We keep getting asked for a replacement window regulator for a car's front door: the part that raises and lowers the glass. Garages want it without the motor, because they move the old one across. Plan on 50,000 a year. We press, weld, mould and assemble here. Suppliers nearby do machining, forging, casting, extrusion, rubber, springs, wire goods, heat treatment, plating and painting.

The door is fixed. It has four M6 screw points on raised pads 30 mm across and 3 mm high. They stand in two upright pairs, 516 mm apart within a pair, with the pairs 610 mm apart and the left one 80 mm lower. The pads lean 10 degrees to follow the glass, which is curved to 1200 mm radius. The glass has two holders 659 mm apart. Each grips a flat steel tongue 40 mm wide, snaps into a 24 mm hole and rests on a ledge. The motor sits at mid-height, 33 mm inboard of the right-hand pads, on three 6 mm thread-forming screws. It has a 12-tooth spline, gives 10 N m and can't be driven backwards. The panel is 0.7 to 0.9 mm sheet and has two spare 5 mm holes for keeping things from rattling.

I need at least 380 mm of travel, with both ends of the glass rising together so it doesn't jam. It must push 350 N at the glass, say when the window is frozen, and nothing may stay bent, anywhere from -40 to +85 °C in a wet door. Free play at the guides should be no more than 0.5 mm either way, and nobody will adjust it after fitting. Keep it under 1.6 kg without the motor, and make it pack into a carton 630 by 300 mm.

# The design

**What the glass and the motor ask**

The glass needs 350 N, so 175 N at each holder if they share it. The motor gives 10 N m, and it holds the glass by itself, so no brake is needed. The worst cases are a frozen window, the stall at the bottom of every full opening, and heat, because plastics lose strength at 85 °C.

**Two guides instead of one, and no arms**

Crossed arms need a bar that joins both holders. Over two 40 mm tongues 659 mm apart that bar is 699 mm long, and the carton measures 698 mm from corner to corner. A single central rail packs well, but if one edge of the glass drags 175 N more than the other, the couple is 175 × 330 mm = 58 N m. On a slider 60 mm long that is about 960 N at each end, which at friction 0.1 adds 190 N of drag that the motor can't spare.

So there are two rails, one on each pair of pads, with a carrier on each. A rigid frame between them would not fit the carton either. One 40 mm strip of 1.9 mm steel, 610 mm long, also adds 0.36 kg. I join the rails only by rope in flexible sheaths: the door sets their positions and the unit folds.

**One loop that keeps the glass level**

The lift rope runs from the drum over the upper right pulley to the right slider. A link rope leaves that slider, rounds the lower right pulley, crosses to the upper left pulley and ends in the left slider. The lowering rope returns from there, round the lower left pulley, to the drum. The crossing makes both carriers move the same way by the same amount.

The rope is 1.5 mm galvanised steel. Its circle on the pulleys is 40 mm, or 27 rope diameters. Fixed shoes would be simpler than pulleys, but at friction 0.1 a 146 degree wrap multiplies the pull by 1.29, against about 1.06 for a pulley on its axle. The motor has no torque to spare for that.

**The drum, sized by 10 N m**

The rope circle on the drum is 37 mm, so the motor can pull 10,000 / 18.5 = 540 N. The idle rope adds about 30 N, which puts 570 N in the lift rope. I estimate that 350 N at the glass takes 9.9 N m with friction, so a larger drum would stall.

Full travel is 3.6 turns. Both ropes share one groove of six turns, 13.8 mm long, and one winds on as the other pays off. Separate grooves would need about 19 mm. The drum is moulded acetal. Each rope leaves the groove over a 4 mm radius saddle to a cast zinc nipple.

**Slack without adjustment**

Ropes stretch and sheaths bed in. At the housing each drum rope's sheath ends in a sprung plunger, which pushes the sheath away and so lengthens the rope's route. The tension spring gives about 42 N as fitted (33 mm × 1.28 N/mm) and 26 N after 13 mm of take-up. The lift spring gives about 43 N and 24 N after 9 mm. Under a hard pull the plunger bottoms in the housing, so the springs never carry the drive load.

The plungers and the rails' end fittings are glass-filled nylon (PA6-GF30). The sheath presses on its seat with 570 / 15.8 mm² = 36 MPa. Acetal yields at about 33 at 85 °C, while this nylon, hot and damp, bears about 70.

**Rails that guide, turn the rope and take the thrust**

Each rail is 1.9 mm S355 strip, blanked, formed to the 1200 mm bow, pierced after forming and electrocoated. Its outer edge is a raised Z-shaped track, and a bead stiffens the floor. Toward both ends the floor runs out straight at the pads' 10 degrees, while the track keeps its bow.

The pulleys sit on the door's screw points, so each axle is also the fixing: a headed steel stud, tapped M6, with a hexagon in the rail and its tail rolled over behind. The wall round each pulley stands 1.0 mm from the rim, less than the rope's thickness. It runs on as a channel whose end bears the sheath's fitting. The flap opposite takes half the thrust, so it is 11 mm long and starts at a round relief of 2.5 mm radius.

**Sliders and carrier plates**

The sliders are moulded acetal, with pads, lips and noses round the track. They need no slides in the mould, because windows through the deck form the lips. The pockets for the ropes' nipples have 0.6 mm corner radii, since sharp corners would concentrate the pull, and the nipples are rounded by 0.7 mm to clear them. That leaves a nipple 26 mm² to bear on, or 570 / 26 = 22 MPa against hot acetal's 33. The carrier plate comes from a progressive die in the same 1.9 mm steel and is powder coated. It slides under a rigid hook on the slider, and a moulded key locks it.

The glass rests on a bent-up lug 16 mm wide and 12 mm high. 175 N at half height gives 175 × 6 / 9.6 = 109 MPa, and at the tip 218 MPa, against 355 MPa. If one side freezes and its lug takes all 350 N, the tip case reaches 436 MPa and the lug bends. The height at which the holder bears has to be settled, or the lug shortened.

At the bottom each slider lands on an EPDM bumper buttoned into the rail. At the top the glass meets its seal first.

**Bought parts**

Ropes, lined sheaths, ribbed sleeving and the shipping tie are bought. The tie holds the drum in until the motor goes on. Springs are coiled and plated outside. Two nylon clips hold the sheaths in the panel's spare holes.

**Order of assembly**

Button in the bumpers and run the sliders onto the tracks from the top. Fit the pulleys and roll the axles over. Our fittings and plungers go to the rope supplier, who threads them on with the sheaths, sleeves and springs and casts the nipples. Snap the clips onto the sheaths. Hook two nipples into the drum, wind it and put it in the housing. Seat the springs and plungers and close the tie. Snap the fittings into the rails and wind the rope into each pulley through a notch in its flange. Drop the other nipples into the sliders, slide the plates under their hooks and push in the keys. The tie crosses the drum's spline, so cut it to run the unit on a test motor, close a new one, then fold and box the unit.

**Check against the brief**

- **Travel:** met, 420 mm at the ropes from bumper to upper pulley, against 380.
- **Rising together:** 1:1 by layout, but not shown under load. The link rope's stretch has to be worked out, then tested. If the carriers land 2 mm out of step, the lower lip of a slider is overworked, so the test run must check this and the length tolerances of the link rope and its sheath must prevent it.
- **350 N from 10 N m:** to be tested; the 9.9 N m estimate leaves almost nothing over, least of all with stiff grease at -40 °C. If the motor stalls, the drum must be smaller and the higher rope pull worked through.
- **Nothing stays bent:** to be tested at room temperature, with both holders sharing the load and with one taking it all, which would bend a lug loaded at its tip. With the load shared, the rail's flap relief is the hardest-worked steel, at an estimated 300 of 355 MPa and more at its very edge. That edge has to be worked out; above 355 the relief's radius or the flap's length must grow. At 85 °C the sheaths' seats see 36 MPa of the nylon's 70. Their strength in that heat, rope wear, the stiff nylon latches and the plungers' free sliding in a wet housing of the same nylon are to be tested. **Missed at 85 °C:** the sliders' corners can still bed in slightly. The springs take that up, but it breaks the brief. The 0.6 mm radii ease the corners, yet the peak stress there has still to be worked out. If it passes 33 MPa, pockets and nipples must grow together, because a larger radius alone takes bearing face from the nipple. The model doesn't have such larger pockets, and the sliders' strength at 85 °C is to be tested too.
- **-40 °C and wet:** to be tested. Nothing is sealed; coatings, plastics and grease do the work.
- **Free play:** met as drawn, at most 0.28 mm sideways and 0.17 mm off the track, which leaves 0.22 of the 0.5 mm for tolerances and wear. I keep the second tight so the glass doesn't rock, which leaves little for coating build-up, so the rail's drawing must limit the coat.
- **No adjustment:** 13 and 9 mm of take-up; service life is to be tested.
- **Mass:** met, 1.45 kg against 1.6.
- **Carton:** length met: a rail is 570 mm, or about 605 mm with its carrier at the top stop. The folded width is to be tested by packing one.
- **Door, glass and motor:** the interfaces match as drawn, with screws 516 and 610 mm apart, holders 659 mm apart and the motor 33 mm inboard. The fittings' latches reach 2.3 mm below the rails, but stay 19.9 mm from the screw axes and so clear the 30 mm pads. The rails' outer ends pass less than 0.5 mm above the panel, so that clearance is to be tested in a door; if they touch, the axles' rolled rims must be thicker.
- **Volume:** the processes suit 50,000 a year, as every made piece comes from a die, a mould or a coiler. The assembly time per unit has still to be worked out.

The rope breaks at about 1.9 kN, only 3.3 times the 570 N in the lift rope. A thicker one would want larger pulleys and a larger drum.

design.py (build123d, millimetres) builds the pieces and their assembly, and ends with product, the parts list, where each made piece names the folder of its shop programs. Its other words: bodies: what moves as one, the first standing still; joins: how the copies of a body hold; joints: a tree, each at 0 in the pose drawn; holds_by: the pair that keeps a setting, or hand, or load; flexible: thin and springy; stops: copies that meet at the end of a range; couples: gears, screws, belts and cables; springs: their two ends; cables: drawn only; order: each copy with the way it comes from, and how far; show: about six seconds of the product at work; stands: false if it is held, hung or bolted down; mounted: what a wall, door or bench holds; set: formed after fitting; along: threaded on before the wire is fixed; bends: pressed aside as the other moves; part_of: the larger machine; in_place: wound, tied or threaded where it sits; yearly: how many are made in a year; spec: the ratings, loads, sizes and flows of such a product; turn: leaves its place by turning. Part 1 of 2:

FILE: design.py
"""Dual-rail cable window regulator for a car's front door, sold without its motor."""
from functools import cache
from math import cos, degrees, radians, tan

from build123d import *


# Layout. On a rail, x runs outward from the pulley centres, s along the bow, and h up from the underside.
RIGHT, LEFT, UPPER, LOWER = 1, -1, 1, -1
BOW, CROWN = 1200, 32.1  # the glass's curve, and the height of the rails' middles
RAIL_SPACING, STAGGER, PULLEY_S, CARRIER_S = 610, 80, 260, 172
ROPE_D, SHEATH_D, ROPE_R = 1.5, 5, 20
ROPE_H, GROOVE_H = 8, 7  # the rope's height in a slider, and on a pulley's seat
STALL, MOTOR_TORQUE = 350, 10000  # N at the glass, N mm at the drum
DRAFT, CORE_DRAFT, SHUT_OFF, ROOT_R = 1, 0.6, 3, 0.6

# Rail
SHEET, BEND_R, DIE_R = 1.9, 1.6, 4  # rails and plates
WEB_X, TRACK_X, TRACK_H = 26.5, 37.5, 12  # the Z-shaped track that the slider wraps
TRACK_TOP, RAIL_FOOT = 273, [(TRACK_X, -257), (35.5, -260), (35.5, -272), (21.5, -272)]
STOP_S, STOP_H, STOP_R, STOP_HOLE = -246, 6, 2.4, 3  # the track ends in a wall that is drawn down to the floor and bears the bumper
SEAT_S = 212  # from here the floor runs straight, which aims each pulley at its rope
BEAD_X, BEAD_W, BEAD_H, BEAD_SLOPE, BEAD_S, BEAD_RUNOUT_R = 8, 7, 2.2, 30, 213, 70
ARM_ANGLE, NECK_R, NECK_Y = 34, 45, 22
GUARD_R, GUARD_H, GUARD_START = 23, 12, {UPPER: 5.5, LOWER: -3}  # the wall round each pulley, closer to its rim than the rope is thick
ARM_L, FLAP_AT, FLAP_LEAN = 30, 19, 6  # the wall and a flap form a channel along the rope, whose end bears the sheath; it is lengthened for the flap
NOTCH = 2.5  # a relief at the start of the wall
SCALLOP_R, SCALLOP_X = 2.5, 19  # the flap bears half of the sheath's thrust, so its relief is round; it runs on under the pulley to the neck
LATCH_HOLE, LATCH_AT = 2.7, 10  # in the channel's floor, for the end fitting's barb
SLOT_W, SLOT_L, SLOT_AT, JIG_HOLE, JIG_AT = 6.5, 18, (19, 21), 4, (25.5, -5.5)  # about the lower pulley

# Pulley and axle, z from the rail's upper face
PULLEY_D, PULLEY_W, PULLEY_BORE, PULLEY_RIBS, HUB_D, GROOVE_W = 44, 8, 13, 8, 18, 4.4
FEED_W, FEED_R = 7, 20  # a notch in the upper flange winds the rope in past the guard
HEAD_D, HEAD_T, HEAD_Z, RUN_PLAY, END_PLAY = 20, 2, 7.8, 0.35, 0.15
AXLE_HEX, HEX_PLAY, TAIL_D, TAIL_BORE, RIM_D, RIM_T = 10, 0.15, 9.7, 7.3, 13.5, 1.2  # a hexagon in the rail takes the screw's torque; the tail is rolled over behind it
DOOR_SCREW = 6  # thread for the door's M6 screws

# Slider, y from its middle
SLIDER_L, SLIDER_X0, SLIDER_X1, CHEEK_X, WALL = 60, 10.5, 44, 41.7, 2
DECK_H, DECK_T, FRAME_T, PLATE_H, TROUGH_X, TROUGH_H, TRACK_PLAY = 12.2, 3, 2.4, 20.5, 12, 4, 0.2
GUSSET_L, GUSSET_T, GUSSET_SLOPE = 9, 3, 48  # a gusset leads the rope's pull from each trough into the deck
PAD_H, KEEL_X, KEEL_H, SKIRT_H = 11.85, 13.7, 4.3, 2  # a pad at each end runs on the track, a keel on the bead, and a skirt meets the bumper
LIP_X, LIP_H, LIP_T, LIP_L, LIP_Y = 30.4, 9.65, 3.8, 10, 22  # two lips under the track
LIP_ROOT, LIP_R = {UPPER: LIP_L, LOWER: 16}, 3  # the lower lip meets the bumper, so it widens toward the cheek
CHEEK_RIBS = (SLIDER_L / 2, 25, 20, 13)  # they back the cheek beside each lip
NIPPLE_D, NIPPLE_L, POCKET_PLAY, ROPE_SLOT = 5, 6, 0.2, 1.8  # the ropes' round ends in the drum
NIPPLE_W, NIPPLE_H, NIPPLE_Y = 9, 5.5, 23  # their square ends in the sliders, which bear the whole pull
BUMPER_X, BUMPER_W, BUMPER_H, BUMPER_L, STUD_HEAD = 33, 8.4, 7.6, 14, 4.2  # a block of 80 Shore A, buttoned into the track's end under its flange
HOOK_W, HOOK_Y, HOOK_TOP, HOOK_REACH, PLATE_PLAY = 14, -9.6, 26.5, 3, 0.1  # a rigid hook over the upper edge of the plate's lower window
KEY_T, KEY_LEG, KEY_BARB, CATCH_PLAY = 3.2, 1.2, 0.5, 0.15  # a key behind the hook fills the window and snaps under the plate

# Carrier plate, y as on the slider, and on from the kink in its upper part
PLATE_X, PLATE_W, KINK_Y, KINK, KINK_R, TONGUE_L = 24.5, 40, 44, 15, 3, 60  # one kink for both plates
PIN_HOLE, PIN_HOLE_AT = 24, 37  # the glass's holder slides down over the tongue to the upper lug, and its own sprung button snaps in here
WINDOW_W, WINDOW_END, WINDOW_R, LUG_W, LUG_R, RELIEF, CORNER_R = 20, 9, 1, 16, 2, 4.5, 1
PEG_WINDOW, PEG_LUG_H, REST_WINDOW, REST_H = (-13, -1), 7.5, (29, KINK_Y), 12
RIB_W, UPPER_RIB_L, UPPER_RIB_H, UPPER_RIB_AT = 2.2, 17, 0.7, 16
LOWER_RIB_L, LOWER_RIB_H, LOWER_RIB_Y = 10, 1.2, 15  # sunk into a notch of the slider, so that the plate can't swivel

# Drum housing and drum, about the drum's axis, z from the motor face
HOUSING_AT = Pos(272, 3, 1) * Rot(0, 0, -1)
SKIN, FLANGE_Z, CUP_R, CUP_Z, RIB_TOP = 2.5, 9, 19.8, 18, 17
FLANGE = [(-73, 5), (-73, 47), (-56, 65), (36, 80), (40.5, 70), (40.5, -61), (31, -72), (-32, -22), (-50, -16)]
SLIT, STRUT = [(34.5, 52), (30.5, 13), (34.5, -47), (37, -47), (37, 52)], (37.2, 40, -58, 62)
BOSSES, BOSS_D, BOSS_TOP = [(31.5, 62), (31.5, -58), (-47, -4)], 12.5, 20
MOTOR_PILOT, PILOT_DEPTH = 5, 14  # for the motor's three 6 mm thread-forming screws
RING_D, RING_TOP, RING_RIBS, POST_D, POST_BORE = 30, 23.5, 8, 11, 6.5
CHANNEL_W, CHANNEL_Z, CHANNEL_FOOT = 3, 15.5, 4  # rope channels, open to the motor side
TIE_ANGLE, TIE_EDGE, TIE_W, TIE_T = -124, 37.1, 2.5, 1  # the tie keeps the drum in, and is cut before the motor goes on
DRUM_R, DRUM_H, DRUM_Z, DRUM_TURNS, DRUM_PITCH, DRUM_WEB, DRUM_RIBS = 18.5, 17, 0.4, 6, 2.3, 8, 6  # the drum and its left-hand groove
DRUM_RIM, DRUM_POSE = DRUM_R + 0.4, 110  # the lands between the turns, and the drum's angle as shipped
SPLINE_TEETH, SPLINE_R, SPLINE_ROOT, SPLINE_LEAD = 12, 8.5, 6.8, 1.5  # socket for the motor's spline, with pointed teeth
ANCHOR_ANGLE, ANCHOR_AT, ANCHOR_DEPTH = 45, 13, 2.6  # a nipple's pocket in each face of the drum
SADDLE_R, SADDLE_LEAD, SADDLE_RIB, DRUM_RIB_T, CELL_R = 4, 10, 5, 2.2, 1.2  # each rope leaves the groove round a saddle, which a rib ties to the hub and a wall to the pocket; the hollows between the ribs have round corners

# The two cable entries. floor and mouth lie so far from where the rope meets the drum, and a snout runs on from the mouth inside the spring.
# The ropes cross in the housing, one turn of the groove apart: turns counts whole turns from the motor face.
# A plunger sinks by its travel when its rope pulls, and runs out by its take-up when the other one does
TENSION = dict(heading=0, side=1, z=11, turns=5, floor=66, mouth=75, snout=41, stem=9, flange=22, flange_l=9, socket=35, travel=3, take_up=13,
               spring=21, wire=1.7, coils=9, fitted=51, free=84)
LIFT = dict(heading=-51, side=-1, z=9, turns=3, floor=60, mouth=85.5, snout=0, stem=8.4, flange=12, flange_l=4, socket=20, travel=2, take_up=9,
            spring=12, wire=1.2, coils=8, fitted=17, free=38)
LIFT_LIPS, LIFT_GAP = 68, 4.4  # from here two lips and a crown guide the lift plunger; the mould forms the lips through slits beside the crown
PLUNGER_PLAY, ROPE_FLARE = 0.4, 2.5  # a plunger's bore widens, so that the rope can follow the groove

# Sheaths and what sits on them
FITTING_D, FITTING_L = 11, 14
SOCKET_D, SOCKET_L, GRIP_RIBS, GRIP_D = 5.2, 10.5, 3, 4.7  # ribs that bite the sheath's jacket
SPIGOT_D, SPIGOT_L, ROPE_BORE, FIN_W = 5.7, 7, 2.2, 2.2  # the spigot lies in the rail's channel, and its fin on the floor
LATCH_W, LATCH_T, LATCH_BARB = 4, 2.2, 0.6  # an arm that reaches under the floor and snaps into it
SLEEVE_D, SLEEVE_ROOT, SLEEVE_RIBS = 14, 10.5, 8
CLIP_D, CLIP_W, CLIP_GAP, CLIP_STEM, CLIP_NECK, CLIP_DISC, CLIP_TIP = 10, 8, 4, 3.8, 16, 17, 29
CLIP_T, CLIP_BOW, CLIP_GRIP = 0.9, 1.4, 0.5  # the disc is bowed, and door sheet of 0.7 to 0.9 presses it back
DOOR_HOLE, WING_W, WING_L, WING_BARB = 5, 2, 7, 0.6  # two barbed wings fold to pass the door's hole
SHEATH_BORE, SLEEVE_GRIP = 2.2, 0.5
LINK_WAY = [(201, -175, 18), (55, -79, 11), (-62, -12, 8), (-141, 40, 10), (-220, 101, 18)]
LOWERING_WAY = [(-226, -213, 21), (-188, -120, 21), (-134, -28, 21), (-64, 16, 19), (24, 28, 15)]
LIFT_WAY = [(206, 174, 19), (180, 134, 16), (179, 104, 13)]
SLEEVES = {"Long link sleeve": ("Link sheath", 87, 264), "Short link sleeve": ("Link sheath", 494, 659), "Lowering sleeve": ("Lowering sheath", 110, 442), "Lift sleeve": ("Lift sheath", 82, 183)}
CLIPS = [("Link sheath", 325, 25), ("Lowering sheath", 489, 36)]  # sheath, distance along it, tilt from the level

BOW_AXIS = Axis((0, 0, -BOW), (1, 0, 0))
BASE = (Align.CENTER, Align.CENTER, Align.MIN)


def slope(run, angle=DRAFT):
    return abs(run) * tan(radians(angle))


def block(x0, x1, y0, y1, z0, z1, draft=DRAFT, end_draft=None):
    """A block on a rectangle at z0, narrowing toward z1 (widening, if the draft is negative)."""
    w, l, dx, dy = abs(x1 - x0), abs(y1 - y0), slope(z1 - z0, draft), slope(z1 - z0, end_draft or draft)
    return Solid.make_loft([Pos((x0 + x1) / 2, (y0 + y1) / 2, z) * Wire.make_rect(w - 2 * u, l - 2 * v) for z, u, v in ((z0, 0, 0), (z1, dx, dy))], ruled=True)


def turned(*points):
    """The solid of a half section (r, z)."""
    return Solid.revolve(Plane.XZ * Face(Wire.make_polygon(points)), 360, Axis.Z)


def cone(d, z0, z1, draft=DRAFT):
    return turned((0, z0), (d / 2, z0), (d / 2 - slope(z1 - z0, draft), z1), (0, z1))


def rounded(solid, z):
    """The solid with its edges at this height rounded: a pocket's floor, or a rib's top."""
    return solid.fillet(ROOT_R, solid.edges().filter_by(lambda e: abs(e.bounding_box().center().Z - z) < 0.01))


def ring(r0, r1, z0, z1):
    lean = slope(z1 - z0)
    return rounded(turned((r0, z0), (r1, z0), (r1 - lean, z1), (r0 + lean, z1)), z1)


def on_bow(x, s, h=0):
    return Pos(0, 0, -BOW) * Rot(-degrees(s / BOW), 0, 0) * Pos(x, 0, BOW + h)


def seat(end):
    """The rail's flat underside at a pulley's centre."""
    return on_bow(0, end * SEAT_S) * Pos(0, end * (PULLEY_S - SEAT_S))


def lobe(end):
    """A seat, turned so that its rope leaves along +y, at x = end * ROPE_R."""
    return seat(end) * Rot(0, 0, 180 - ARM_ANGLE if end == UPPER else ARM_ANGLE)


def plan(end, x, y, h=SHEET):
    """A point of a lobe seen from above, x toward the rope."""
    return tuple((lobe(end) * Pos(end * x, y, h)).position)[:2]


def upright(face):
    return Solid.extrude(Pos(0, 0, -60) * face, (0, 0, 90))


def stop_face():
    """The bumper's seat on the upright wall that ends the track, z along its hole."""
    return Plane(on_bow(BUMPER_X, STOP_S, STOP_H).position, x_dir=(0, 0, 1), z_dir=(0, -1, 0)).location


def bowed(face, s0, s1):
    """A section in XZ, run along the bow."""
    return Solid.revolve(on_bow(0, s1) * face, degrees((s1 - s0) / BOW), BOW_AXIS)


def under_floor(h, straight=SEAT_S):
    """All that lies under this height of a bow that runs out straight."""
    face = Plane.XZ * Pos(0, h - 30) * Face.make_rect(200, 60)
    ends = [on_bow(0, end * straight) * Solid.extrude(face, (0, end * 110, 0)) for end in (UPPER, LOWER)]
    return bowed(face, -straight, straight).fuse(*ends)


def bead(lift):
    """The stiffening bead, which dives into the floor before each pulley."""
    top, half, foot = BEAD_H + lift, BEAD_W / 2 + lift * tan(radians(BEAD_SLOPE / 2)), (BEAD_H + 3) / tan(radians(BEAD_SLOPE))
    with BuildSketch(Plane.XZ) as section:
        Polygon((BEAD_X - half - foot, lift - 3), (BEAD_X + half + foot, lift - 3), (BEAD_X + half, top), (BEAD_X - half, top), align=None)
        fillet(section.vertices().group_by(Axis.Y)[-1], 2 + lift)
    face = section.sketch.face()
    runouts = [on_bow(0, end * BEAD_S) * Solid.revolve(face, 20, Axis((0, 0, -BEAD_RUNOUT_R), (-end, 0, 0))) for end in (UPPER, LOWER)]
    return bowed(face, -BEAD_S, BEAD_S).fuse(*runouts)


def meeting(solid, first, second):
    """The solid's edges in which the skins of two others meet, inside the rail's width and length."""
    return [e for e in solid.edges() if (p := e @ 0.5).X < 55 and p.Y < 290 and all(other.shell().distance_to(p) < 0.01 for other in (first, second))]


def track(lift):
    """All that lies under the track: web, flange and end wall."""
    back = SHEET - lift
    with BuildSketch() as outline:
        with Locations((WEB_X + back, stop_face().position.Y - lift)):
            Rectangle(40, 550, align=Align.MIN)
        fillet(outline.vertices().sort_by_distance((0, STOP_S))[0], STOP_R + lift)
    walls, flange = upright(outline.sketch.face()), under_floor(TRACK_H - back, 310)
    solid = walls & flange
    return solid.fillet(BEND_R + lift, [e for e in meeting(solid, walls, flange) if (e @ 0.5).Z > -40])


def wall_section(lift, x, lean=0):
    """All that lies under a floor, a wall at x, and the die's radius above the wall's top."""
    back, rise = SHEET - lift, GUARD_H + DIE_R
    foot = x + back * tan(radians(45 - lean / 2))
    bends = [(foot, lift), (foot + slope(rise, lean), lift + rise)]
    with BuildSketch(Plane.XZ) as section:
        Polygon((x - 3, -9), (x + 50, -9), (x + 50, lift + rise), *bends[::-1], (x - 3, lift), align=None)
        for bend, radius in zip(bends, (BEND_R + back, DIE_R + lift)):
            fillet(section.vertices().sort_by_distance(bend)[0], radius)
    return section.sketch.face()


def lobe_walls(end, lift):
    """All that lies under a pulley's guard and under the flap beside its rope."""
    face, spare, gap = wall_section(lift, GUARD_R), lift + 0.3, GUARD_R - ROPE_R
    guard = Solid.revolve(face, 130, -Axis.Z) + Solid.extrude(face, (0, 50, 0))
    flap = Pos(ROPE_R, 50) * Rot(0, 0, 180) * Solid.extrude(wall_section(lift, gap - slope(GROOVE_H - SHEET, FLAP_LEAN), FLAP_LEAN), (0, 40, 0))
    start, tip, rim = GUARD_START[end] - spare, ARM_L + 6 + spare, 42 + spare
    outlines = [[(start, -rim), (rim, -rim), (rim, tip), (start, tip)], [(11 - spare, FLAP_AT - spare), (ROPE_R, FLAP_AT - SCALLOP_R), (ROPE_R, tip), (11 - spare, tip)]]
    return [lobe(end) * (wall if end == UPPER else wall.mirror(Plane.YZ)) & upright(Face(Wire.make_polygon([plan(end, *p) for p in outline]))) for wall, outline in zip((guard, flap), outlines)]


@cache
def rail_form(lift):
    """All that lies under the sheet's lower face (lift 0) or upper face (lift SHEET)."""
    floor, back = under_floor(lift), SHEET - lift
    with BuildPart() as form:
        add(floor)
        for raised, radius in ((track(lift), BEND_R), (bead(lift), 2)):
            add(raised)
            fillet([e for e in meeting(form.part, floor, raised) if (e @ 0.5).Z > -40], radius + back)
        add([wall for end in (UPPER, LOWER) for wall in lobe_walls(end, lift)])
    return form.part


def rail_outline():
    """The trim line, seen from above."""
    floor_r, edge_r, rim = GUARD_R - BEND_R - 1, GUARD_R + SHEET, GUARD_R + 7
    scallop = [(SCALLOP_X - SCALLOP_R, FLAP_AT), (SCALLOP_X, FLAP_AT - SCALLOP_R), (SCALLOP_X - SCALLOP_R, FLAP_AT - 2 * SCALLOP_R)]
    with BuildSketch() as outline:
        for end in (UPPER, LOWER):
            wall, notch = GUARD_START[end], GUARD_START[end] - NOTCH
            (x, y), start = plan(end, 0, NECK_Y), plan(end, notch, -(edge_r**2 - notch**2) ** 0.5)
            neck = (0, y - end * (NECK_R**2 - (NECK_R + x) ** 2) ** 0.5)
            corner = [(TRACK_X, TRACK_TOP), (19, TRACK_TOP)] if end == UPPER else RAIL_FOOT
            with BuildLine():
                Polyline(start, *[plan(end, *p) for p in [(notch, -floor_r), (wall, -floor_r), (wall, -rim), (rim, -rim), (rim, ARM_L, GROOVE_H), (12, ARM_L, GROOVE_H),
                                                          (12, FLAP_AT), scallop[0]]])
                relief = ThreePointArc(*[plan(end, *p) for p in scallop])
                TangentArc(relief @ 1, (x, y), tangent=relief % 1)
                RadiusArc((x, y), neck, end * NECK_R)
                Polyline(neck, (0, 0), (TRACK_X, 0), *corner)
                RadiusArc(corner[-1], start, -end * edge_r)
            make_face()
    return outline.sketch


def rail_holes():
    return [(seat(LOWER) * Pos(JIG_AT), JIG_HOLE), (stop_face(), STOP_HOLE), *[(lobe(end) * Pos(end * ROPE_R, LATCH_AT), LATCH_HOLE) for end in (UPPER, LOWER)]]


def hexagon(across):
    return Wire.make_polygon([Vector(across / 2 / cos(radians(30)), 0).rotate(Axis.Z, 60 * k) for k in range(6)])


@cache
def make_right_rail():
    with BuildPart() as rail:
        add(rail_form(SHEET))
        add(rail_form(0), mode=Mode.SUBTRACT)
        extrude(rail_outline(), 50, both=True, mode=Mode.INTERSECT)
        for end in (UPPER, LOWER):
            with Locations(seat(end) * Pos(WEB_X, 0, GUARD_H)):
                Box(90, 80, 20, align=(Align.MAX, Align.CENTER, Align.MIN), mode=Mode.SUBTRACT)
            extrude(seat(end) * Face(hexagon(AXLE_HEX)), 3, both=True, mode=Mode.SUBTRACT)
        with Locations(seat(LOWER) * Pos(SLOT_AT)):
            Box(SLOT_W, SLOT_L, 6, mode=Mode.SUBTRACT)
        for place, d in rail_holes():
            with Locations(place):
                Cylinder(d / 2, 5, mode=Mode.SUBTRACT)
    return rail.part


def make_left_rail():
    return make_right_rail().mirror(Plane.YZ)


def make_pulley():
    mid, rim, root = GROOVE_H - SHEET, PULLEY_D / 2, ROPE_R - ROPE_D / 2
    back, face = mid - PULLEY_W / 2, mid + PULLEY_W / 2
    with BuildPart() as pulley:
        with BuildSketch(Plane.XZ) as section:
            Polygon((PULLEY_BORE / 2, END_PLAY), (HUB_D / 2, END_PLAY), (HUB_D / 2 + 0.1, back), (rim, back), (rim, mid - GROOVE_W / 2), (root, mid - 0.6), (root, mid + 0.6), (rim, mid + GROOVE_W / 2),
                    (rim, face), (HEAD_D / 2 + 0.5, face), (HEAD_D / 2 + 0.4, HEAD_Z - END_PLAY), (PULLEY_BORE / 2, HEAD_Z - END_PLAY), align=None)
            fillet(section.vertices().group_by(Axis.X)[-2], 0.8)
            fillet(section.vertices().group_by(Axis.X)[-1].sort_by(Axis.Y)[::3], 0.6)
        revolve(axis=Axis.Z)
        add(ring(HUB_D / 2 + 0.1, root - WALL, back, face - SKIN), mode=Mode.SUBTRACT)  # cored back
        with PolarLocations(0, PULLEY_RIBS):
            add(block(HUB_D / 2 - 1, root - 1, -0.7, 0.7, face - SKIN, back + 0.5))
            add(block(HEAD_D / 2 + 2, root - 2, -0.4, 0.4, face, face - 0.2), mode=Mode.SUBTRACT)
        add(block(FEED_R, rim + 1, -FEED_W / 2, FEED_W / 2, mid, face + 1, -DRAFT), mode=Mode.SUBTRACT)
    return pulley.part


def axle_body(tail):
    """The axle, with this half section under the rail."""
    journal, top, bore = (PULLEY_BORE - RUN_PLAY) / 2, HEAD_Z + HEAD_T, DOOR_SCREW / 2
    with BuildPart() as axle:
        with BuildSketch(Plane.XZ) as section:
            Polygon((bore, 0), (TAIL_BORE / 2, -SHEET / 2), *tail, (TAIL_D / 2, 0), (journal, 0), (journal, HEAD_Z), (HEAD_D / 2, HEAD_Z), (HEAD_D / 2, top), (bore + 1.3, top), (bore, top - 1.3), align=None)
            fillet(section.vertices().group_by(Axis.X)[-1].sort_by(Axis.Y)[-1], 0.8)
        revolve(axis=Axis.Z)
        with BuildSketch():
            add(Face(hexagon(AXLE_HEX - HEX_PLAY)))
            Circle(TAIL_D / 2 - 0.5, mode=Mode.SUBTRACT)
        extrude(amount=-SHEET)
    return axle.part


def make_axle():
    under = -SHEET - RIM_T
    return axle_body([(TAIL_BORE / 2, under + 0.6), (TAIL_BORE / 2 + 0.6, under), (RIM_D / 2 - 0.4, under), (RIM_D / 2, under + 0.4), (RIM_D / 2, -SHEET), (TAIL_D / 2, -SHEET)])


def trough(end):
    """The block under the slider's deck that holds a nipple; its outer face is the nose that runs on the rail's web."""
    return block(TROUGH_X, WEB_X - TRACK_PLAY, end * (NIPPLE_Y - NIPPLE_L / 2 - SKIN), end * SLIDER_L / 2, DECK_H, TROUGH_H, DRAFT, SHUT_OFF)


def gusset(end):
    back, nose = NIPPLE_Y - NIPPLE_L / 2 - SKIN, WEB_X - TRACK_PLAY
    return block(nose - GUSSET_T, nose, end * (back - GUSSET_L), end * (back + GUSSET_L), DECK_H, TROUGH_H + ROOT_R, DRAFT, GUSSET_SLOPE)

def lip(end, root_x, z, draft):
    """A lip's outline, raised or sunk from its upper face to z."""
    front = LIP_Y + LIP_L / 2
    back = [(LIP_X, end * (front - LIP_L)), (root_x, end * (front - LIP_L - (LIP_ROOT[end] - LIP_L) * (root_x - LIP_X) / (TRACK_X - LIP_X)))]
    with BuildPart() as solid:
        with BuildSketch(Plane.XY.offset(LIP_H)) as outline:
            Polygon(*[*back, (root_x, end * front), (LIP_X, end * front)][::end], align=None)
            fillet(outline.vertices().sort_by_distance(back[0])[0], LIP_R)
        extrude(amount=abs(z - LIP_H), dir=(0, 0, z - LIP_H), taper=draft)
    return solid.part


def lip_window(end):
    return lip(end, TRACK_X + TRACK_PLAY + 0.1, DECK_H + DECK_T + 0.5, -SHUT_OFF)

def hook_window():
    """The room under the hook's overhang, down through the deck."""
    front = PEG_WINDOW[1] - PLATE_PLAY
    return block(PLATE_X - HOOK_W / 2, PLATE_X + HOOK_W / 2, front + 0.05, front + HOOK_REACH + 0.2, PLATE_H + SHEET + 0.8, DECK_H - 0.5, -SHUT_OFF)


def make_right_slider():
    half, floor, cheek, catch = SLIDER_L / 2, DECK_H + DECK_T, TRACK_X + TRACK_PLAY, PLATE_H + SHEET + PLATE_PLAY
    x0, x1, y1, front = SLIDER_X0 + FRAME_T, SLIDER_X1 - FRAME_T, half - FRAME_T, PEG_WINDOW[1] - PLATE_PLAY
    shank, tip, pocket, lip_end = WINDOW_W / 2 - PLATE_PLAY, front + HOOK_REACH, (NIPPLE_W + POCKET_PLAY) / 2, LIP_Y + LIP_L / 2
    with BuildPart() as hook:
        with BuildSketch(Plane.YZ.offset(PLATE_X)):
            Polygon((HOOK_Y, PLATE_H), (front, PLATE_H), (front, catch), (tip - 0.8, catch), (tip, catch + 0.5), (tip - 0.3, HOOK_TOP - 1.5), (tip - 1.8, HOOK_TOP), (HOOK_Y, HOOK_TOP), align=None)
        extrude(amount=HOOK_W, both=True)
        add(block(PLATE_X - HOOK_W / 2, PLATE_X + HOOK_W / 2, HOOK_Y, tip + 1, PLATE_H, HOOK_TOP, 12, DRAFT), mode=Mode.INTERSECT)
    filler = block(PLATE_X - shank, PLATE_X + shank, HOOK_Y, front, PLATE_H, PLATE_H + SHEET)
    with BuildPart() as slider:
        add(block(SLIDER_X0, SLIDER_X1, -half, half, DECK_H, PLATE_H))
        for cell in ((x0, x1, -y1, HOOK_Y), (PLATE_X + shank, x1, HOOK_Y + FRAME_T, front - FRAME_T), (x0, x1, front, LOWER_RIB_Y - FRAME_T / 2), (x0, x1, LOWER_RIB_Y + FRAME_T / 2, y1)):
            add(rounded(block(*cell, PLATE_H, floor), floor), mode=Mode.SUBTRACT)
        add(Pos(PLATE_X, LOWER_RIB_Y) * block(-LOWER_RIB_L / 2, LOWER_RIB_L / 2, -3, 3, PLATE_H - LOWER_RIB_H - PLATE_PLAY, PLATE_H, -45), mode=Mode.SUBTRACT)
        add([block(cheek, CHEEK_X, -half, half, DECK_H, LIP_H - LIP_T), block(SLIDER_X0, KEEL_X, 4 - NIPPLE_Y, NIPPLE_Y - 4, DECK_H, KEEL_H)])
        for end in (UPPER, LOWER):
            add([rounded(trough(end), TROUGH_H), gusset(end), *[block(cheek + 1, SLIDER_X1, end * (y - WALL), end * y, DECK_H, LIP_H - LIP_T) for y in CHEEK_RIBS]])
            add([lip(end, cheek + 1, LIP_H - LIP_T, DRAFT), block(WEB_X - 1, cheek + 1, end * y1, end * half, DECK_H, PAD_H)])
            add(lip_window(end), mode=Mode.SUBTRACT)
            bed = block(ROPE_R - pocket, ROPE_R + pocket, end * (NIPPLE_Y - NIPPLE_L / 2 - POCKET_PLAY), end * (NIPPLE_Y + NIPPLE_L / 2), ROPE_H - NIPPLE_H / 2, floor + 1, -CORE_DRAFT)
            add(bed.fillet(ROOT_R, bed.edges().filter_by(lambda e: e.bounding_box().min.Z < floor)), mode=Mode.SUBTRACT)
            add(rounded(block(ROPE_R - ROPE_SLOT / 2, ROPE_R + ROPE_SLOT / 2, end * NIPPLE_Y, end * (half + 1), ROPE_H - 1, PLATE_H, -CORE_DRAFT), ROPE_H - 1), mode=Mode.SUBTRACT)
        add(block(LIP_X + 0.1, CHEEK_X - 0.2, 0.1 - lip_end, 3.5 - lip_end, LIP_H - LIP_T, SKIRT_H))
        add(hook_window(), mode=Mode.SUBTRACT)
        add([hook.part, filler.fillet(WINDOW_R, filler.edges().filter_by(lambda e: e.bounding_box().size.Z > 1))])
        for x, reach, top in ((KEEL_X + 0.2, shank - SKIN, PLATE_H - FRAME_T), (PLATE_X - shank + SKIN, shank - SKIN, PLATE_H - 0.5), (PLATE_X - 4, 4, HOOK_TOP - WALL)):
            add(block(x, PLATE_X + reach, HOOK_Y + SKIN, front - 3, DECK_H, top), mode=Mode.SUBTRACT)
    return slider.part


def make_left_slider():
    return make_right_slider().mirror(Plane.YZ)


def make_plate_key():
    """y up from the plate's underside, z through the key."""
    side, foot, top = WINDOW_W / 2 - PLATE_PLAY, DECK_H + DECK_T - PLATE_H, PEG_LUG_H
    body, barb = side - 2 * KEY_LEG, WINDOW_W / 2 + KEY_BARB
    with BuildPart() as key:
        with BuildSketch():
            Polygon((0, foot), (body, foot), (body, top - 2), (side - KEY_LEG, top - 2), (side - KEY_LEG, -3), (side - 0.4, -3), (barb, -0.5), (barb, -CATCH_PLAY),
                    (side, -CATCH_PLAY), (side, top - 1), (side - 1, top), (0, top), align=None)
            mirror(about=Plane.YZ)
        extrude(amount=KEY_T / 2, both=True)
        chamfer(key.edges().filter_by(Axis.X).group_by(Axis.Y)[0], 0.8)
    return key.part


def make_carrier_plate():
    tongue = Pos(0, KINK_Y, KINK_R + SHEET) * Rot(KINK, 0, 0) * Pos(0, 0, -KINK_R - SHEET)
    with BuildPart() as plate:
        with BuildSketch():
            with Locations((0, (KINK_Y - SLIDER_L / 2) / 2)):
                Rectangle(PLATE_W, KINK_Y + SLIDER_L / 2)
        extrude(amount=SHEET)
        revolve(plate.faces().sort_by(Axis.Y)[-1], Axis((0, KINK_Y, KINK_R + SHEET), (1, 0, 0)), KINK)
        with Locations(tongue):
            Box(PLATE_W, TONGUE_L, SHEET, align=(Align.CENTER, Align.MIN, Align.MIN))
        corners = plate.edges().filter_by(lambda e: abs(e.length - SHEET) < 0.01).sort_by(Axis.Y)
        fillet(corners[:2] + corners[-2:], CORNER_R)
        with Locations(tongue * Pos(0, PIN_HOLE_AT)):
            Hole(PIN_HOLE / 2, 5)
        with BuildSketch(Plane(tongue)):
            RectangleRounded(WINDOW_W, 2 * WINDOW_END, WINDOW_R)
        extrude(amount=5, both=True, mode=Mode.SUBTRACT)
        for (y0, y1), height in ((PEG_WINDOW, PEG_LUG_H), (REST_WINDOW, REST_H)):
            with BuildSketch():
                with Locations((0, (y0 - RELIEF + y1) / 2)):
                    RectangleRounded(WINDOW_W, y1 - y0 + RELIEF, WINDOW_R)
            extrude(amount=10, mode=Mode.SUBTRACT)
            with BuildSketch(Plane.YZ) as lug:
                Polygon((y0 - RELIEF, 0), (y0, 0), (y0, height), (y0 - SHEET, height), (y0 - SHEET, SHEET), (y0 - RELIEF, SHEET), align=None)
                fillet(lug.vertices().sort_by_distance((y0, 0))[0], BEND_R + SHEET)
                fillet(lug.vertices().sort_by_distance((y0 - SHEET, SHEET))[0], BEND_R)
            extrude(amount=LUG_W / 2, both=True)
            fillet(plate.edges(Select.LAST).filter_by(Axis.Y).group_by(Axis.Z)[-1], LUG_R)
        for place, length, height in ((Pos(0, LOWER_RIB_Y, SHEET) * Rot(180, 0, 0), LOWER_RIB_L, LOWER_RIB_H), (tongue * Pos(0, UPPER_RIB_AT), UPPER_RIB_L, UPPER_RIB_H)):
            rib = block(-length / 2, length / 2, -RIB_W / 2, RIB_W / 2, height, 0, -45)
            add(place * Pos(0, 0, SHEET) * rib)
            add(place * rib, mode=Mode.SUBTRACT)
    return plate.part


def make_nipple():
    with BuildPart() as nipple:
        Cylinder(NIPPLE_D / 2, NIPPLE_L, rotation=(0, 90, 0))
        fillet(nipple.edges().filter_by(GeomType.CIRCLE), 0.2)
        Cylinder(ROPE_D / 2, NIPPLE_L, rotation=(0, 90, 0), mode=Mode.SUBTRACT)
    return nipple.part


def make_slider_nipple():
    with BuildPart() as nipple:
        Box(NIPPLE_L, NIPPLE_W, NIPPLE_H)
        fillet(nipple.edges(), ROOT_R + 0.1)  # clears the pocket's rounded corners
        Cylinder(ROPE_D / 2, NIPPLE_L, rotation=(0, 90, 0), mode=Mode.SUBTRACT)
    return nipple.part


def make_bumper():
    """x from the stop's face along the track, y up."""
    lean, half, stud, grip = degrees(-STOP_S / BOW), BUMPER_H / 2, STOP_HOLE / 2, SHEET + PLATE_PLAY
    with BuildPart() as bumper:
        with BuildSketch():
            Polygon((-slope(half, lean), -half), (BUMPER_L, -half), (BUMPER_L, half), (slope(half, lean), half), align=None)
        extrude(amount=BUMPER_W / 2, both=True)
        fillet(bumper.faces().sort_by(Axis.X)[0].edges(), STOP_R - 0.4)
        add(Rot(0, 0, -lean) * Rot(0, -90, 0) * turned((0, -1), (stud, -1), (stud, grip), (STUD_HEAD / 2, grip), (STUD_HEAD / 2, grip + 0.8), (1, grip + 3.5), (0, grip + 3.5)))
    return bumper.part


def entry(e):
    """Where a rope meets the drum: x outward along the rope, z up from the motor face."""
    return Rot(0, 0, e["heading"] + 180) * Pos(0, -e["side"] * DRUM_R)


def entry_axis(e, at=0):
    """z outward along the rope."""
    return entry(e) * Pos(at, 0, e["z"]) * Rot(0, 90, 0)


def socket_bore(e):
    r, tip = (e["stem"] + PLUNGER_PLAY) / 2, e["mouth"] + e["snout"] + 0.5
    return entry_axis(e) * turned((0, e["floor"] - 0.15), (r, e["floor"]), (r + slope(tip - e["floor"], CORE_DRAFT), tip), (0, tip + 1))


def socket(e):
    """A plunger's barrel; where it runs on as a snout, a collar seats the spring."""
    r, back, mouth, tip = (e["stem"] + PLUNGER_PLAY) / 2 + SKIN + 0.3, e["floor"] - 4, e["mouth"], e["mouth"] + e["snout"]
    collar = [(r, mouth - 4), (e["spring"] / 2, mouth - 3), (e["spring"] / 2, mouth - 0.03), (r, mouth), (r, tip - 1), (r - 1, tip)] if e["snout"] else [(r, mouth - 0.1)]
    return entry_axis(e) * turned((0, back - 0.5), (r - 1.5, back), (r, back + 1.5), *collar, (0, tip + 0.15))


def lift_slits(z, draft=-SHUT_OFF):
    """From the lift socket's axis to z, on either side of its roof's crown."""
    return [entry(LIFT) * block(LIFT_LIPS, LIFT["mouth"] + 1, way * LIFT_GAP / 2, way * (LIFT["stem"] / 2 + 0.6), LIFT["z"], z, draft) for way in (1, -1)]


def make_housing():
    top, roof, side, bore = FLANGE_Z + SKIN, CUP_Z + SKIN, CHANNEL_W / 2 + SKIN, LIFT["stem"] / 2 + 0.5
    with BuildPart() as housing:
        with BuildSketch(Plane.XY.offset(FLANGE_Z)) as flange:
            Polygon(*FLANGE[::-1], align=None)
            fillet(flange.vertices(), 5)
            Polygon(*SLIT, align=None, mode=Mode.SUBTRACT)
        extrude(amount=SKIN)
        add(cone(2 * (CUP_R + SKIN + 0.3), FLANGE_Z, roof))
        fillet(housing.edges().group_by(Axis.Z)[-1], 3)
        add(cone(2 * (CUP_R + SKIN + 0.3), FLANGE_Z, 0))
        add(block(*STRUT, top, RIB_TOP))
        for x, y in BOSSES:
            add(Rot(0, 0, Vector(1, 0).get_signed_angle(Vector(x, y), Vector(0, 0, 1))) * block(CUP_R, Vector(x, y).length, -1, 1, top, RIB_TOP - 1))
            add([Pos(x, y) * cone(BOSS_D, FLANGE_Z, z) for z in (BOSS_TOP, 0)])
            add([Pos(x, y) * cone(MOTOR_PILOT + 0.2, 0, PILOT_DEPTH, CORE_DRAFT), Pos(x, y) * cone(BOSS_D - 2 * SKIN, BOSS_TOP, PILOT_DEPTH + WALL)], mode=Mode.SUBTRACT)
        for e in (TENSION, LIFT):
            add([socket(e), *[entry(e) * block(0, e["floor"] - 2, -side, side, FLANGE_Z, z) for z in (CHANNEL_Z + WALL, CHANNEL_FOOT)]])
        for e in (TENSION, LIFT):
            slots = ((e["floor"] - 5, CHANNEL_W, CHANNEL_Z), (e["floor"] + 1, ROPE_SLOT + 0.4, e["z"] + 2.5), (e["mouth"] + e["snout"] + 1, ROPE_SLOT, e["z"] - 2))
            add([socket_bore(e), *[entry(e) * block(-1, x, -w / 2, w / 2, z, -4, -DRAFT) for x, w, z in slots]], mode=Mode.SUBTRACT)
        openings = ((LIFT["floor"], LIFT_LIPS + 0.4, bore), (LIFT_LIPS, LIFT["mouth"] + 1, LIFT_GAP / 2 + 0.1))
        add([*lift_slits(roof), *[entry(LIFT) * block(x0, x1, -y, y, LIFT["z"], 0, -SHUT_OFF) for x0, x1, y in openings]], mode=Mode.SUBTRACT)
        add(rounded(cone(2 * CUP_R, CUP_Z, -1, -CORE_DRAFT), CUP_Z), mode=Mode.SUBTRACT)
        add(cone(POST_D - RUN_PLAY, CUP_Z, DRUM_Z + DRUM_WEB, CORE_DRAFT))
        add([ring(RING_D / 2 - WALL, RING_D / 2, roof, RING_TOP), cone(POST_D, roof, RING_TOP)])
        with PolarLocations(0, RING_RIBS):
            add(block(POST_D / 2 - 1, RING_D / 2 - 1, -0.8, 0.8, roof, RING_TOP))
        add(cone(POST_BORE, DRUM_Z + DRUM_WEB, RING_TOP, -CORE_DRAFT), mode=Mode.SUBTRACT)
    return housing.part


def anchor(end):
    """Where a rope leaves the drum's groove: x inward along it, z into the drum from its face."""
    flip = Pos(0, 0, DRUM_H) * Rot(180, 0, 0) if end == UPPER else Location()
    return flip * Pos(DRUM_R, 0) * Rot(0, 0, 90 + ANCHOR_ANGLE)


def anchor_slot(end):
    """The rope's way to its nipple. It parts from the groove's root SADDLE_LEAD degrees early."""
    half, depth, turn = ROPE_SLOT / 2, ANCHOR_DEPTH + 0.8, ANCHOR_ANGLE + SADDLE_LEAD
    start = Vector(0, DRUM_R).rotate(Axis.Z, -ANCHOR_ANGLE) + Vector(0, ROPE_D / 2 - DRUM_R).rotate(Axis.Z, -turn)
    corner = (start.X + (start.Y - half) / tan(radians(turn)), half)
    with BuildPart() as slot:
        with BuildSketch(Plane.XY.offset(depth)) as way:
            Polygon((-4, -half), (ANCHOR_AT, -half), (ANCHOR_AT, half), corner, (start.X, start.Y), (-4, start.Y), align=None)
            fillet(way.vertices().sort_by_distance(corner)[0], SADDLE_R)
        extrude(amount=depth, dir=(0, 0, -1), taper=-SHUT_OFF)
    return anchor(end) * slot.part


def spline(z, tip, root, tip_w, root_w):
    """The socket's outline at z: its teeth reach in to tip, and their widths are shares of the pitch."""
    corners = ((root, -root_w), (tip, -tip_w), (tip, tip_w), (root, root_w))
    return Wire.make_polygon([Vector(r, 0, z).rotate(Axis.Z, (k + w / 2) * 360 / SPLINE_TEETH) for k in range(SPLINE_TEETH) for r, w in corners])


def drum_cells(hub, first, face, floor):
    """The hollows between hub, rim and ribs, from a face of the drum to its web."""
    with BuildPart() as cells:
        with BuildSketch(Plane.XY.offset(face)) as outline:
            Circle(DRUM_R - 2.7)
            Circle(hub, mode=Mode.SUBTRACT)
            with PolarLocations(DRUM_R / 2, DRUM_RIBS, first):
                Rectangle(DRUM_R, DRUM_RIB_T, mode=Mode.SUBTRACT)
            fillet(outline.vertices(), CELL_R)
        extrude(amount=abs(floor - face), dir=(0, 0, floor - face), taper=DRAFT)
    return [rounded(cell, floor) for cell in cells.solids()]


@cache
def make_drum():
    start = (DRUM_H - DRUM_TURNS * DRUM_PITCH) / 2
    with BuildSketch(Plane.XZ) as groove:
        with Locations((DRUM_R, start)):
            Polygon((-ROPE_D / 2, -0.62), (1, -1), (1, 1), (-ROPE_D / 2, 0.62), align=None)
        fillet(groove.vertices().group_by(Axis.X)[0], 0.7)
    turn = Solid.sweep(groove.sketch.face(), Edge.make_helix(DRUM_PITCH, DRUM_PITCH, DRUM_R, (0, 0, start), lefthand=True), is_frenet=True)
    with BuildPart() as drum:
        Cylinder(DRUM_RIM, DRUM_H, align=BASE, rotation=(0, 0, 90))
        for k in range(DRUM_TURNS):
            add(Pos(0, 0, k * DRUM_PITCH) * turn, mode=Mode.SUBTRACT)
        add(drum_cells(SPLINE_R + WALL, -SADDLE_RIB, 0, DRUM_WEB) + drum_cells(POST_D / 2 + SKIN, SADDLE_RIB, DRUM_H, DRUM_WEB + SKIN), mode=Mode.SUBTRACT)
        for end, depth in ((LOWER, DRUM_WEB), (UPPER, DRUM_H - DRUM_WEB - SKIN)):
            x0, x1, w = ANCHOR_AT - NIPPLE_L / 2, ANCHOR_AT + NIPPLE_L / 2 + POCKET_PLAY, (NIPPLE_D + POCKET_PLAY) / 2
            for walls in (block(x0 - 3, x1 + 1.5, -w - 1.5, w + 1.5, depth, 0), block(0, x0 - 1, ROPE_SLOT / 2 - 0.3, ROPE_SLOT / 2 + WALL, depth, 0)):
                add(anchor(end) * walls & cone(2 * DRUM_R - 4, 0, DRUM_H, 0))
            add([anchor(end) * block(x0, x1, -w, w, depth, 0, -DRAFT), anchor_slot(end)], mode=Mode.SUBTRACT)
        add(Solid.make_loft([spline(0, SPLINE_R, SPLINE_R + 0.6, 0.04, 0.3), spline(SPLINE_LEAD, SPLINE_ROOT, SPLINE_R, 0.3, 0.7), spline(DRUM_WEB, SPLINE_ROOT - 0.1, SPLINE_R - 0.1, 0.34, 0.73)], ruled=True), mode=Mode.SUBTRACT)
        add(cone(POST_D, DRUM_H, DRUM_WEB, CORE_DRAFT), mode=Mode.SUBTRACT)
    return drum.part


def make_plunger(e):
    """z outward from the face that the spring bears on."""
    nose, top = e["floor"] + e["travel"] - e["mouth"] - e["fitted"], e["flange_l"]
    with BuildPart() as plunger:
        add([cone(e["stem"], nose, 0, -CORE_DRAFT), cone(e["flange"], 0, top)])
        fillet(plunger.edges().group_by(Axis.Z)[-1], 0.6)
        if e["snout"]:
            add(ring(SHEATH_D / 2 + SKIN, e["flange"] / 2 - SKIN, top, SKIN), mode=Mode.SUBTRACT)
        add([cone(SOCKET_D, top - e["socket"], top, -CORE_DRAFT), cone(ROPE_BORE, top - e["socket"], nose, -ROPE_FLARE)], mode=Mode.SUBTRACT)
    return plunger.part


def make_tension_plunger():
    return make_plunger(TENSION)


def make_lift_plunger():
    return make_plunger(LIFT)


def make_spring(e):
    with BuildPart() as spring:
        Cylinder(e["spring"] / 2, e["fitted"], align=BASE)
        Hole(e["spring"] / 2 - e["wire"])
    return spring.part


def make_tension_spring():
    return make_spring(TENSION)


def make_lift_spring():
    return make_spring(LIFT)


def shoulder():
    """An end fitting's seat. The channel's end is trimmed upright, so the sheath's thrust also holds the fitting down."""
    up = Plane(lobe(UPPER)).to_local_coords(lobe(UPPER).position + (0, 0, 1))
    return Plane((0, 0, 0), x_dir=(0, 1, 0), z_dir=(-up.Y, 0, up.Z))


def make_end_fitting():
    """z along the sheath from the shoulder, x up from the rope's axis."""
    floor, arm, hole = FITTING_L - SOCKET_L, -GROOVE_H - PLATE_PLAY, LATCH_AT - ARM_L
    with BuildPart() as fitting:
        add(cone(FITTING_D, -2, FITTING_L, CORE_DRAFT))
        fillet(fitting.edges().sort_by(Axis.Z)[-1], 0.6)
        add(block(arm - LATCH_T, 1 - FITTING_D / 2, -LATCH_W / 2, LATCH_W / 2, -2, 2, CORE_DRAFT))
        split(bisect_by=shoulder())
        add([cone(SPIGOT_D, 1, -SPIGOT_L, CORE_DRAFT), block(SHEET + PLATE_PLAY - GROOVE_H, -2, -FIN_W / 2, FIN_W / 2, 0, -SPIGOT_L, CORE_DRAFT)])
        add(block(arm - LATCH_T + 0.02, arm, 0.02 - LATCH_W / 2, LATCH_W / 2 - 0.02, -1, hole - 1.5, CORE_DRAFT))
        with BuildSketch(Plane.XZ):
            Polygon((arm - 1, hole + 1), (arm - 1, hole - 1.2), (arm - 0.2, hole - 1.2), (LATCH_BARB - GROOVE_H, hole + 0.5), (LATCH_BARB - GROOVE_H, hole + 1), align=None)
        extrude(amount=LATCH_HOLE / 4, both=True)
        add([cone(SOCKET_D, floor, FITTING_L, -CORE_DRAFT), cone(ROPE_BORE, floor, -SPIGOT_L, -ROPE_FLARE)], mode=Mode.SUBTRACT)
        with PolarLocations(0, GRIP_RIBS):
            add(block(GRIP_D / 2, SOCKET_D / 2 + 1, -0.4, 0.4, floor, FITTING_L - 2, CORE_DRAFT))
    return fitting.part

def clip_disc(z, t):
    """The bowed disc's section at z, t thick."""
    half = [(0, 0), (CLIP_BOW / 2, CLIP_DISC / 4), (CLIP_BOW, CLIP_DISC / 2 - 1.5), (CLIP_BOW - 0.3, CLIP_DISC / 2 + 1)]
    bow = [(x, -y) for x, y in half[:0:-1]] + half
    back, front = (Edge.make_spline([(CLIP_NECK + (CLIP_T + way * t) / 2 + x, y, z) for x, y in bow]) for way in (-1, 1))
    return Wire([back, Edge.make_line(back @ 1, front @ 1), front, Edge.make_line(front @ 0, back @ 0)])

def make_clip():
    """z along the sheath, x toward the door."""
    stem, peg, face = CLIP_STEM / 2, DOOR_HOLE / 2 - 0.15, CLIP_NECK + CLIP_T
    catch, side = face + CLIP_BOW + CLIP_GRIP, peg - 0.1
    root, along = catch + WING_L, Rot(0, 90, 0)
    with BuildPart() as clip:
        add(along * turned((0, face - 0.5), (peg, face - 0.5), (peg, root), (1, CLIP_TIP - 0.3), (0, CLIP_TIP)))
        add([block(face - 1, root, way * 0.55, way * DOOR_HOLE, -DOOR_HOLE, DOOR_HOLE, 0) for way in (1, -1)], mode=Mode.SUBTRACT)
        with BuildSketch():
            Polygon((catch - 0.9, side - 0.8), (root, side - 0.9), (root + 0.5, 0.5), (root + 0.5, side - 0.4), (root, side), (catch + 0.6, side + WING_BARB), (catch, side + WING_BARB),
                    (catch, side), (catch - 0.9, side), align=None)
            mirror(about=Plane.XZ)
        extrude(amount=WING_W / 2, both=True)
        add(along * turned((0, CLIP_D / 2 - 1), (stem, CLIP_D / 2 - 1), (stem, CLIP_NECK + 0.6), (0, CLIP_NECK + 0.6)))
        for way in (1, -1):
            add(Solid.make_loft([clip_disc(0, CLIP_T + 0.1), clip_disc(way * (CLIP_DISC / 2 + 0.5), CLIP_T - 0.1)], ruled=True) & along * cone(CLIP_DISC, 0, CLIP_TIP, 0))
            add(cone(CLIP_D, 0, z := way * CLIP_W / 2))
            mouth = [block(-CLIP_D, 0, -CLIP_GAP / 2, CLIP_GAP / 2, 0, z, -DRAFT), Pos(-CLIP_D + 2, 0) * cone(CLIP_D, 0, z, -DRAFT)]
            add([cone(SHEATH_D, 0, z, -DRAFT), *mouth], mode=Mode.SUBTRACT)
    return clip.part


def make_tie():
    inside = POST_BORE / 2 - 0.3
    with BuildPart() as tie:
        with BuildSketch(Plane.XZ):
            loop = Polygon((inside, 0), (CUP_R + SKIN + 0.3, 0), (TIE_EDGE, FLANGE_Z), (TIE_EDGE, FLANGE_Z + SKIN), (CUP_R + SKIN - 0.3, CUP_Z + SKIN), (RING_D / 2, RING_TOP), (inside, RING_TOP), align=None)
            offset(amount=TIE_T)
            add(loop, mode=Mode.SUBTRACT)
        extrude(amount=TIE_W / 2, both=True)
        add(block(TIE_EDGE - 4, TIE_EDGE + 1.2, -2.3, 2.3, FLANGE_Z - 0.5, FLANGE_Z - 5))
    return tie.part


# Places in the product
def rail_at(side):
    return Pos(side * RAIL_SPACING / 2, -STAGGER if side == LEFT else 0, CROWN)


def on_rail(side, x, s, h=0):
    return rail_at(side) * on_bow(side * x, s, h)


def on_slider(side, x, y, h):
    return on_rail(side, 0, CARRIER_S) * Pos(side * x, y, h)


def fitting_at(side, end):
    place = Plane(lobe(end) * Pos(end * ROPE_R, ARM_L, GROOVE_H))
    origin, up, way = (Vector(side * v.X, v.Y, v.Z) for v in (place.origin, place.z_dir, place.y_dir))
    return rail_at(side) * Plane(origin, x_dir=up, z_dir=way).location


def plunger_at(e):
    return HOUSING_AT * entry_axis(e, e["mouth"] + e["fitted"])


def z_of(place):
    return Plane(place).z_dir


# Each sheath: the mouth of its first socket, its way, and the mouth and depth of its last socket
SHEATHS = {"Link sheath": (fitting_at(RIGHT, LOWER) * Pos(0, 0, FITTING_L), LINK_WAY, fitting_at(LEFT, UPPER) * Pos(0, 0, FITTING_L), SOCKET_L),
           "Lowering sheath": (fitting_at(LEFT, LOWER) * Pos(0, 0, FITTING_L), LOWERING_WAY, plunger_at(TENSION) * Pos(0, 0, TENSION["flange_l"]), TENSION["socket"]),
           "Lift sheath": (fitting_at(RIGHT, UPPER) * Pos(0, 0, FITTING_L), LIFT_WAY, plunger_at(LIFT) * Pos(0, 0, LIFT["flange_l"]), LIFT["socket"])}


@cache
def sheath_path(name):
    start, way, end, _ = SHEATHS[name]
    return Edge.make_spline([start.position, *map(Vector, way), end.position], [z_of(start), -z_of(end)])


def on_sheath(name, distance):
    """z along the sheath, x level and to its left."""
    path = sheath_path(name)
    way = path % (distance / path.length)
    return Plane(path @ (distance / path.length), x_dir=Vector(0, 0, 1).cross(way), z_dir=way)


def make_sheath(name):
    start, _, end, depth = SHEATHS[name]
    with BuildPart() as sheath:
        with BuildLine():
            Line((start * Pos(0, 0, -SOCKET_L)).position, start.position)
            add(sheath_path(name))
            Line(end.position, (end * Pos(0, 0, -depth)).position)
        with BuildSketch(Plane(start).offset(-SOCKET_L)):
            Circle(SHEATH_D / 2)
            Circle(SHEATH_BORE / 2, mode=Mode.SUBTRACT)
        sweep()
    return sheath.part


def make_sleeve(name):
    sheath, start, end = SLEEVES[name]
    count = (end - start) // 12
    with BuildSketch() as section:
        Circle(SLEEVE_D / 2)
        with PolarLocations(SLEEVE_D / 2, SLEEVE_RIBS):
            Circle((SLEEVE_D - SLEEVE_ROOT) / 2, mode=Mode.SUBTRACT)
        Circle((SHEATH_D - SLEEVE_GRIP) / 2, mode=Mode.SUBTRACT)
    with BuildPart() as sleeve:
        loft([on_sheath(sheath, start + (end - start) * k / count) * section.sketch.face() for k in range(count + 1)])
    return sleeve.part


ENDS = [(side, end) for side in (RIGHT, LEFT) for end in (UPPER, LOWER)]
DRUM_AT = HOUSING_AT * Pos(0, 0, DRUM_Z) * Rot(0, 0, DRUM_POSE)
PULLEYS = [rail_at(side) * seat(end) * Pos(0, 0, SHEET) for side, end in ENDS]

if __name__ == "__main__":
    pulley, axle, plate, nipple, bumper, fitting, clip = make_pulley(), make_axle(), make_carrier_plate(), make_nipple(), make_bumper(), make_end_fitting(), make_clip()
    slider_nipple, key = make_slider_nipple(), make_plate_key()
    assembly = Compound(children=[
        rail_at(RIGHT) * make_right_rail(),  # Right rail-1
        rail_at(LEFT) * make_left_rail(),  # Left rail-1
        *[place * pulley for place in PULLEYS],  # Pulley
        *[place * axle for place in PULLEYS],  # Axle
        on_slider(RIGHT, 0, 0, 0) * make_right_slider(),  # Right slider-1
        on_slider(LEFT, 0, 0, 0) * make_left_slider(),  # Left slider-1
        *[on_slider(side, PLATE_X, 0, PLATE_H) * plate for side in (RIGHT, LEFT)],  # Carrier plate
        *[on_slider(side, PLATE_X, (PEG_WINDOW[0] + HOOK_Y) / 2, PLATE_H) * Rot(90, 0, 0) * key for side in (RIGHT, LEFT)],  # Plate key
        *[on_rail(side, BUMPER_X, STOP_S, STOP_H) * Rot(0, 0, 90) * Rot(90, 0, 0) * bumper for side in (RIGHT, LEFT)],  # Bumper
        *[on_slider(side, ROPE_R, end * NIPPLE_Y, ROPE_H) * Rot(0, 0, 90) * slider_nipple for side, end in ENDS],  # Slider nipple
        *[DRUM_AT * anchor(end) * Pos(ANCHOR_AT, 0, ANCHOR_DEPTH) * nipple for end in (UPPER, LOWER)],  # Nipple
        HOUSING_AT * make_housing(),  # Drum housing-1
        DRUM_AT * make_drum(),  # Drum-1
        HOUSING_AT * Rot(0, 0, TIE_ANGLE) * make_tie(),  # Shipping tie-1
        plunger_at(TENSION) * make_tension_plunger(),  # Tension plunger-1
        plunger_at(LIFT) * make_lift_plunger(),  # Lift plunger-1
        HOUSING_AT * entry_axis(TENSION, TENSION["mouth"]) * make_tension_spring(),  # Tension spring-1
        HOUSING_AT * entry_axis(LIFT, LIFT["mouth"]) * make_lift_spring(),  # Lift spring-1
        *[fitting_at(side, end) * fitting for side, end in ENDS],  # End fitting
        make_sheath("Link sheath"),  # Link sheath-1
        make_sheath("Lowering sheath"),  # Lowering sheath-1
        make_sheath("Lift sheath"),  # Lift sheath-1
        make_sleeve("Long link sleeve"),  # Long link sleeve-1
        make_sleeve("Short link sleeve"),  # Short link sleeve-1
        make_sleeve("Lowering sleeve"),  # Lowering sleeve-1
        make_sleeve("Lift sleeve"),  # Lift sleeve-1
        *[on_sheath(name, at).location * Rot(0, 0, tilt) * clip for name, at, tilt in CLIPS],  # Sheath clip
    ])

CARRIER = {RIGHT: "right carrier", LEFT: "left carrier"}
PULLEY = {(side, end): f"{'upper' if end == UPPER else 'lower'} {CARRIER[side].split()[0]} pulley" for side, end in ENDS}
RAIL, SLIDER = {RIGHT: "Right rail-1", LEFT: "Left rail-1"}, {RIGHT: "Right slider-1", LEFT: "Left slider-1"}
RISE = degrees((PULLEY_S - CARRIER_S) / BOW - (SLIDER_L / 2 + ((PULLEY_D / 2) ** 2 - TROUGH_X**2) ** 0.5) / (BOW + ROPE_H + PULLEY_W / 2))
DROP = degrees((STOP_S - CARRIER_S) / BOW + (BUMPER_L + LIP_Y + LIP_L / 2) / (BOW + LIP_H))
DRUM_RATIO = DRUM_R / (BOW + ROPE_H)


def stop(body, place, way):
    """A point of a cable, with its direction given in the place's own axes."""
    return [body, list(place.position), list((place * Pos(way)).position - place.position)]


def backward(stops):
    return [[body, at, [-v for v in way]] for body, at, way in stops[::-1]]
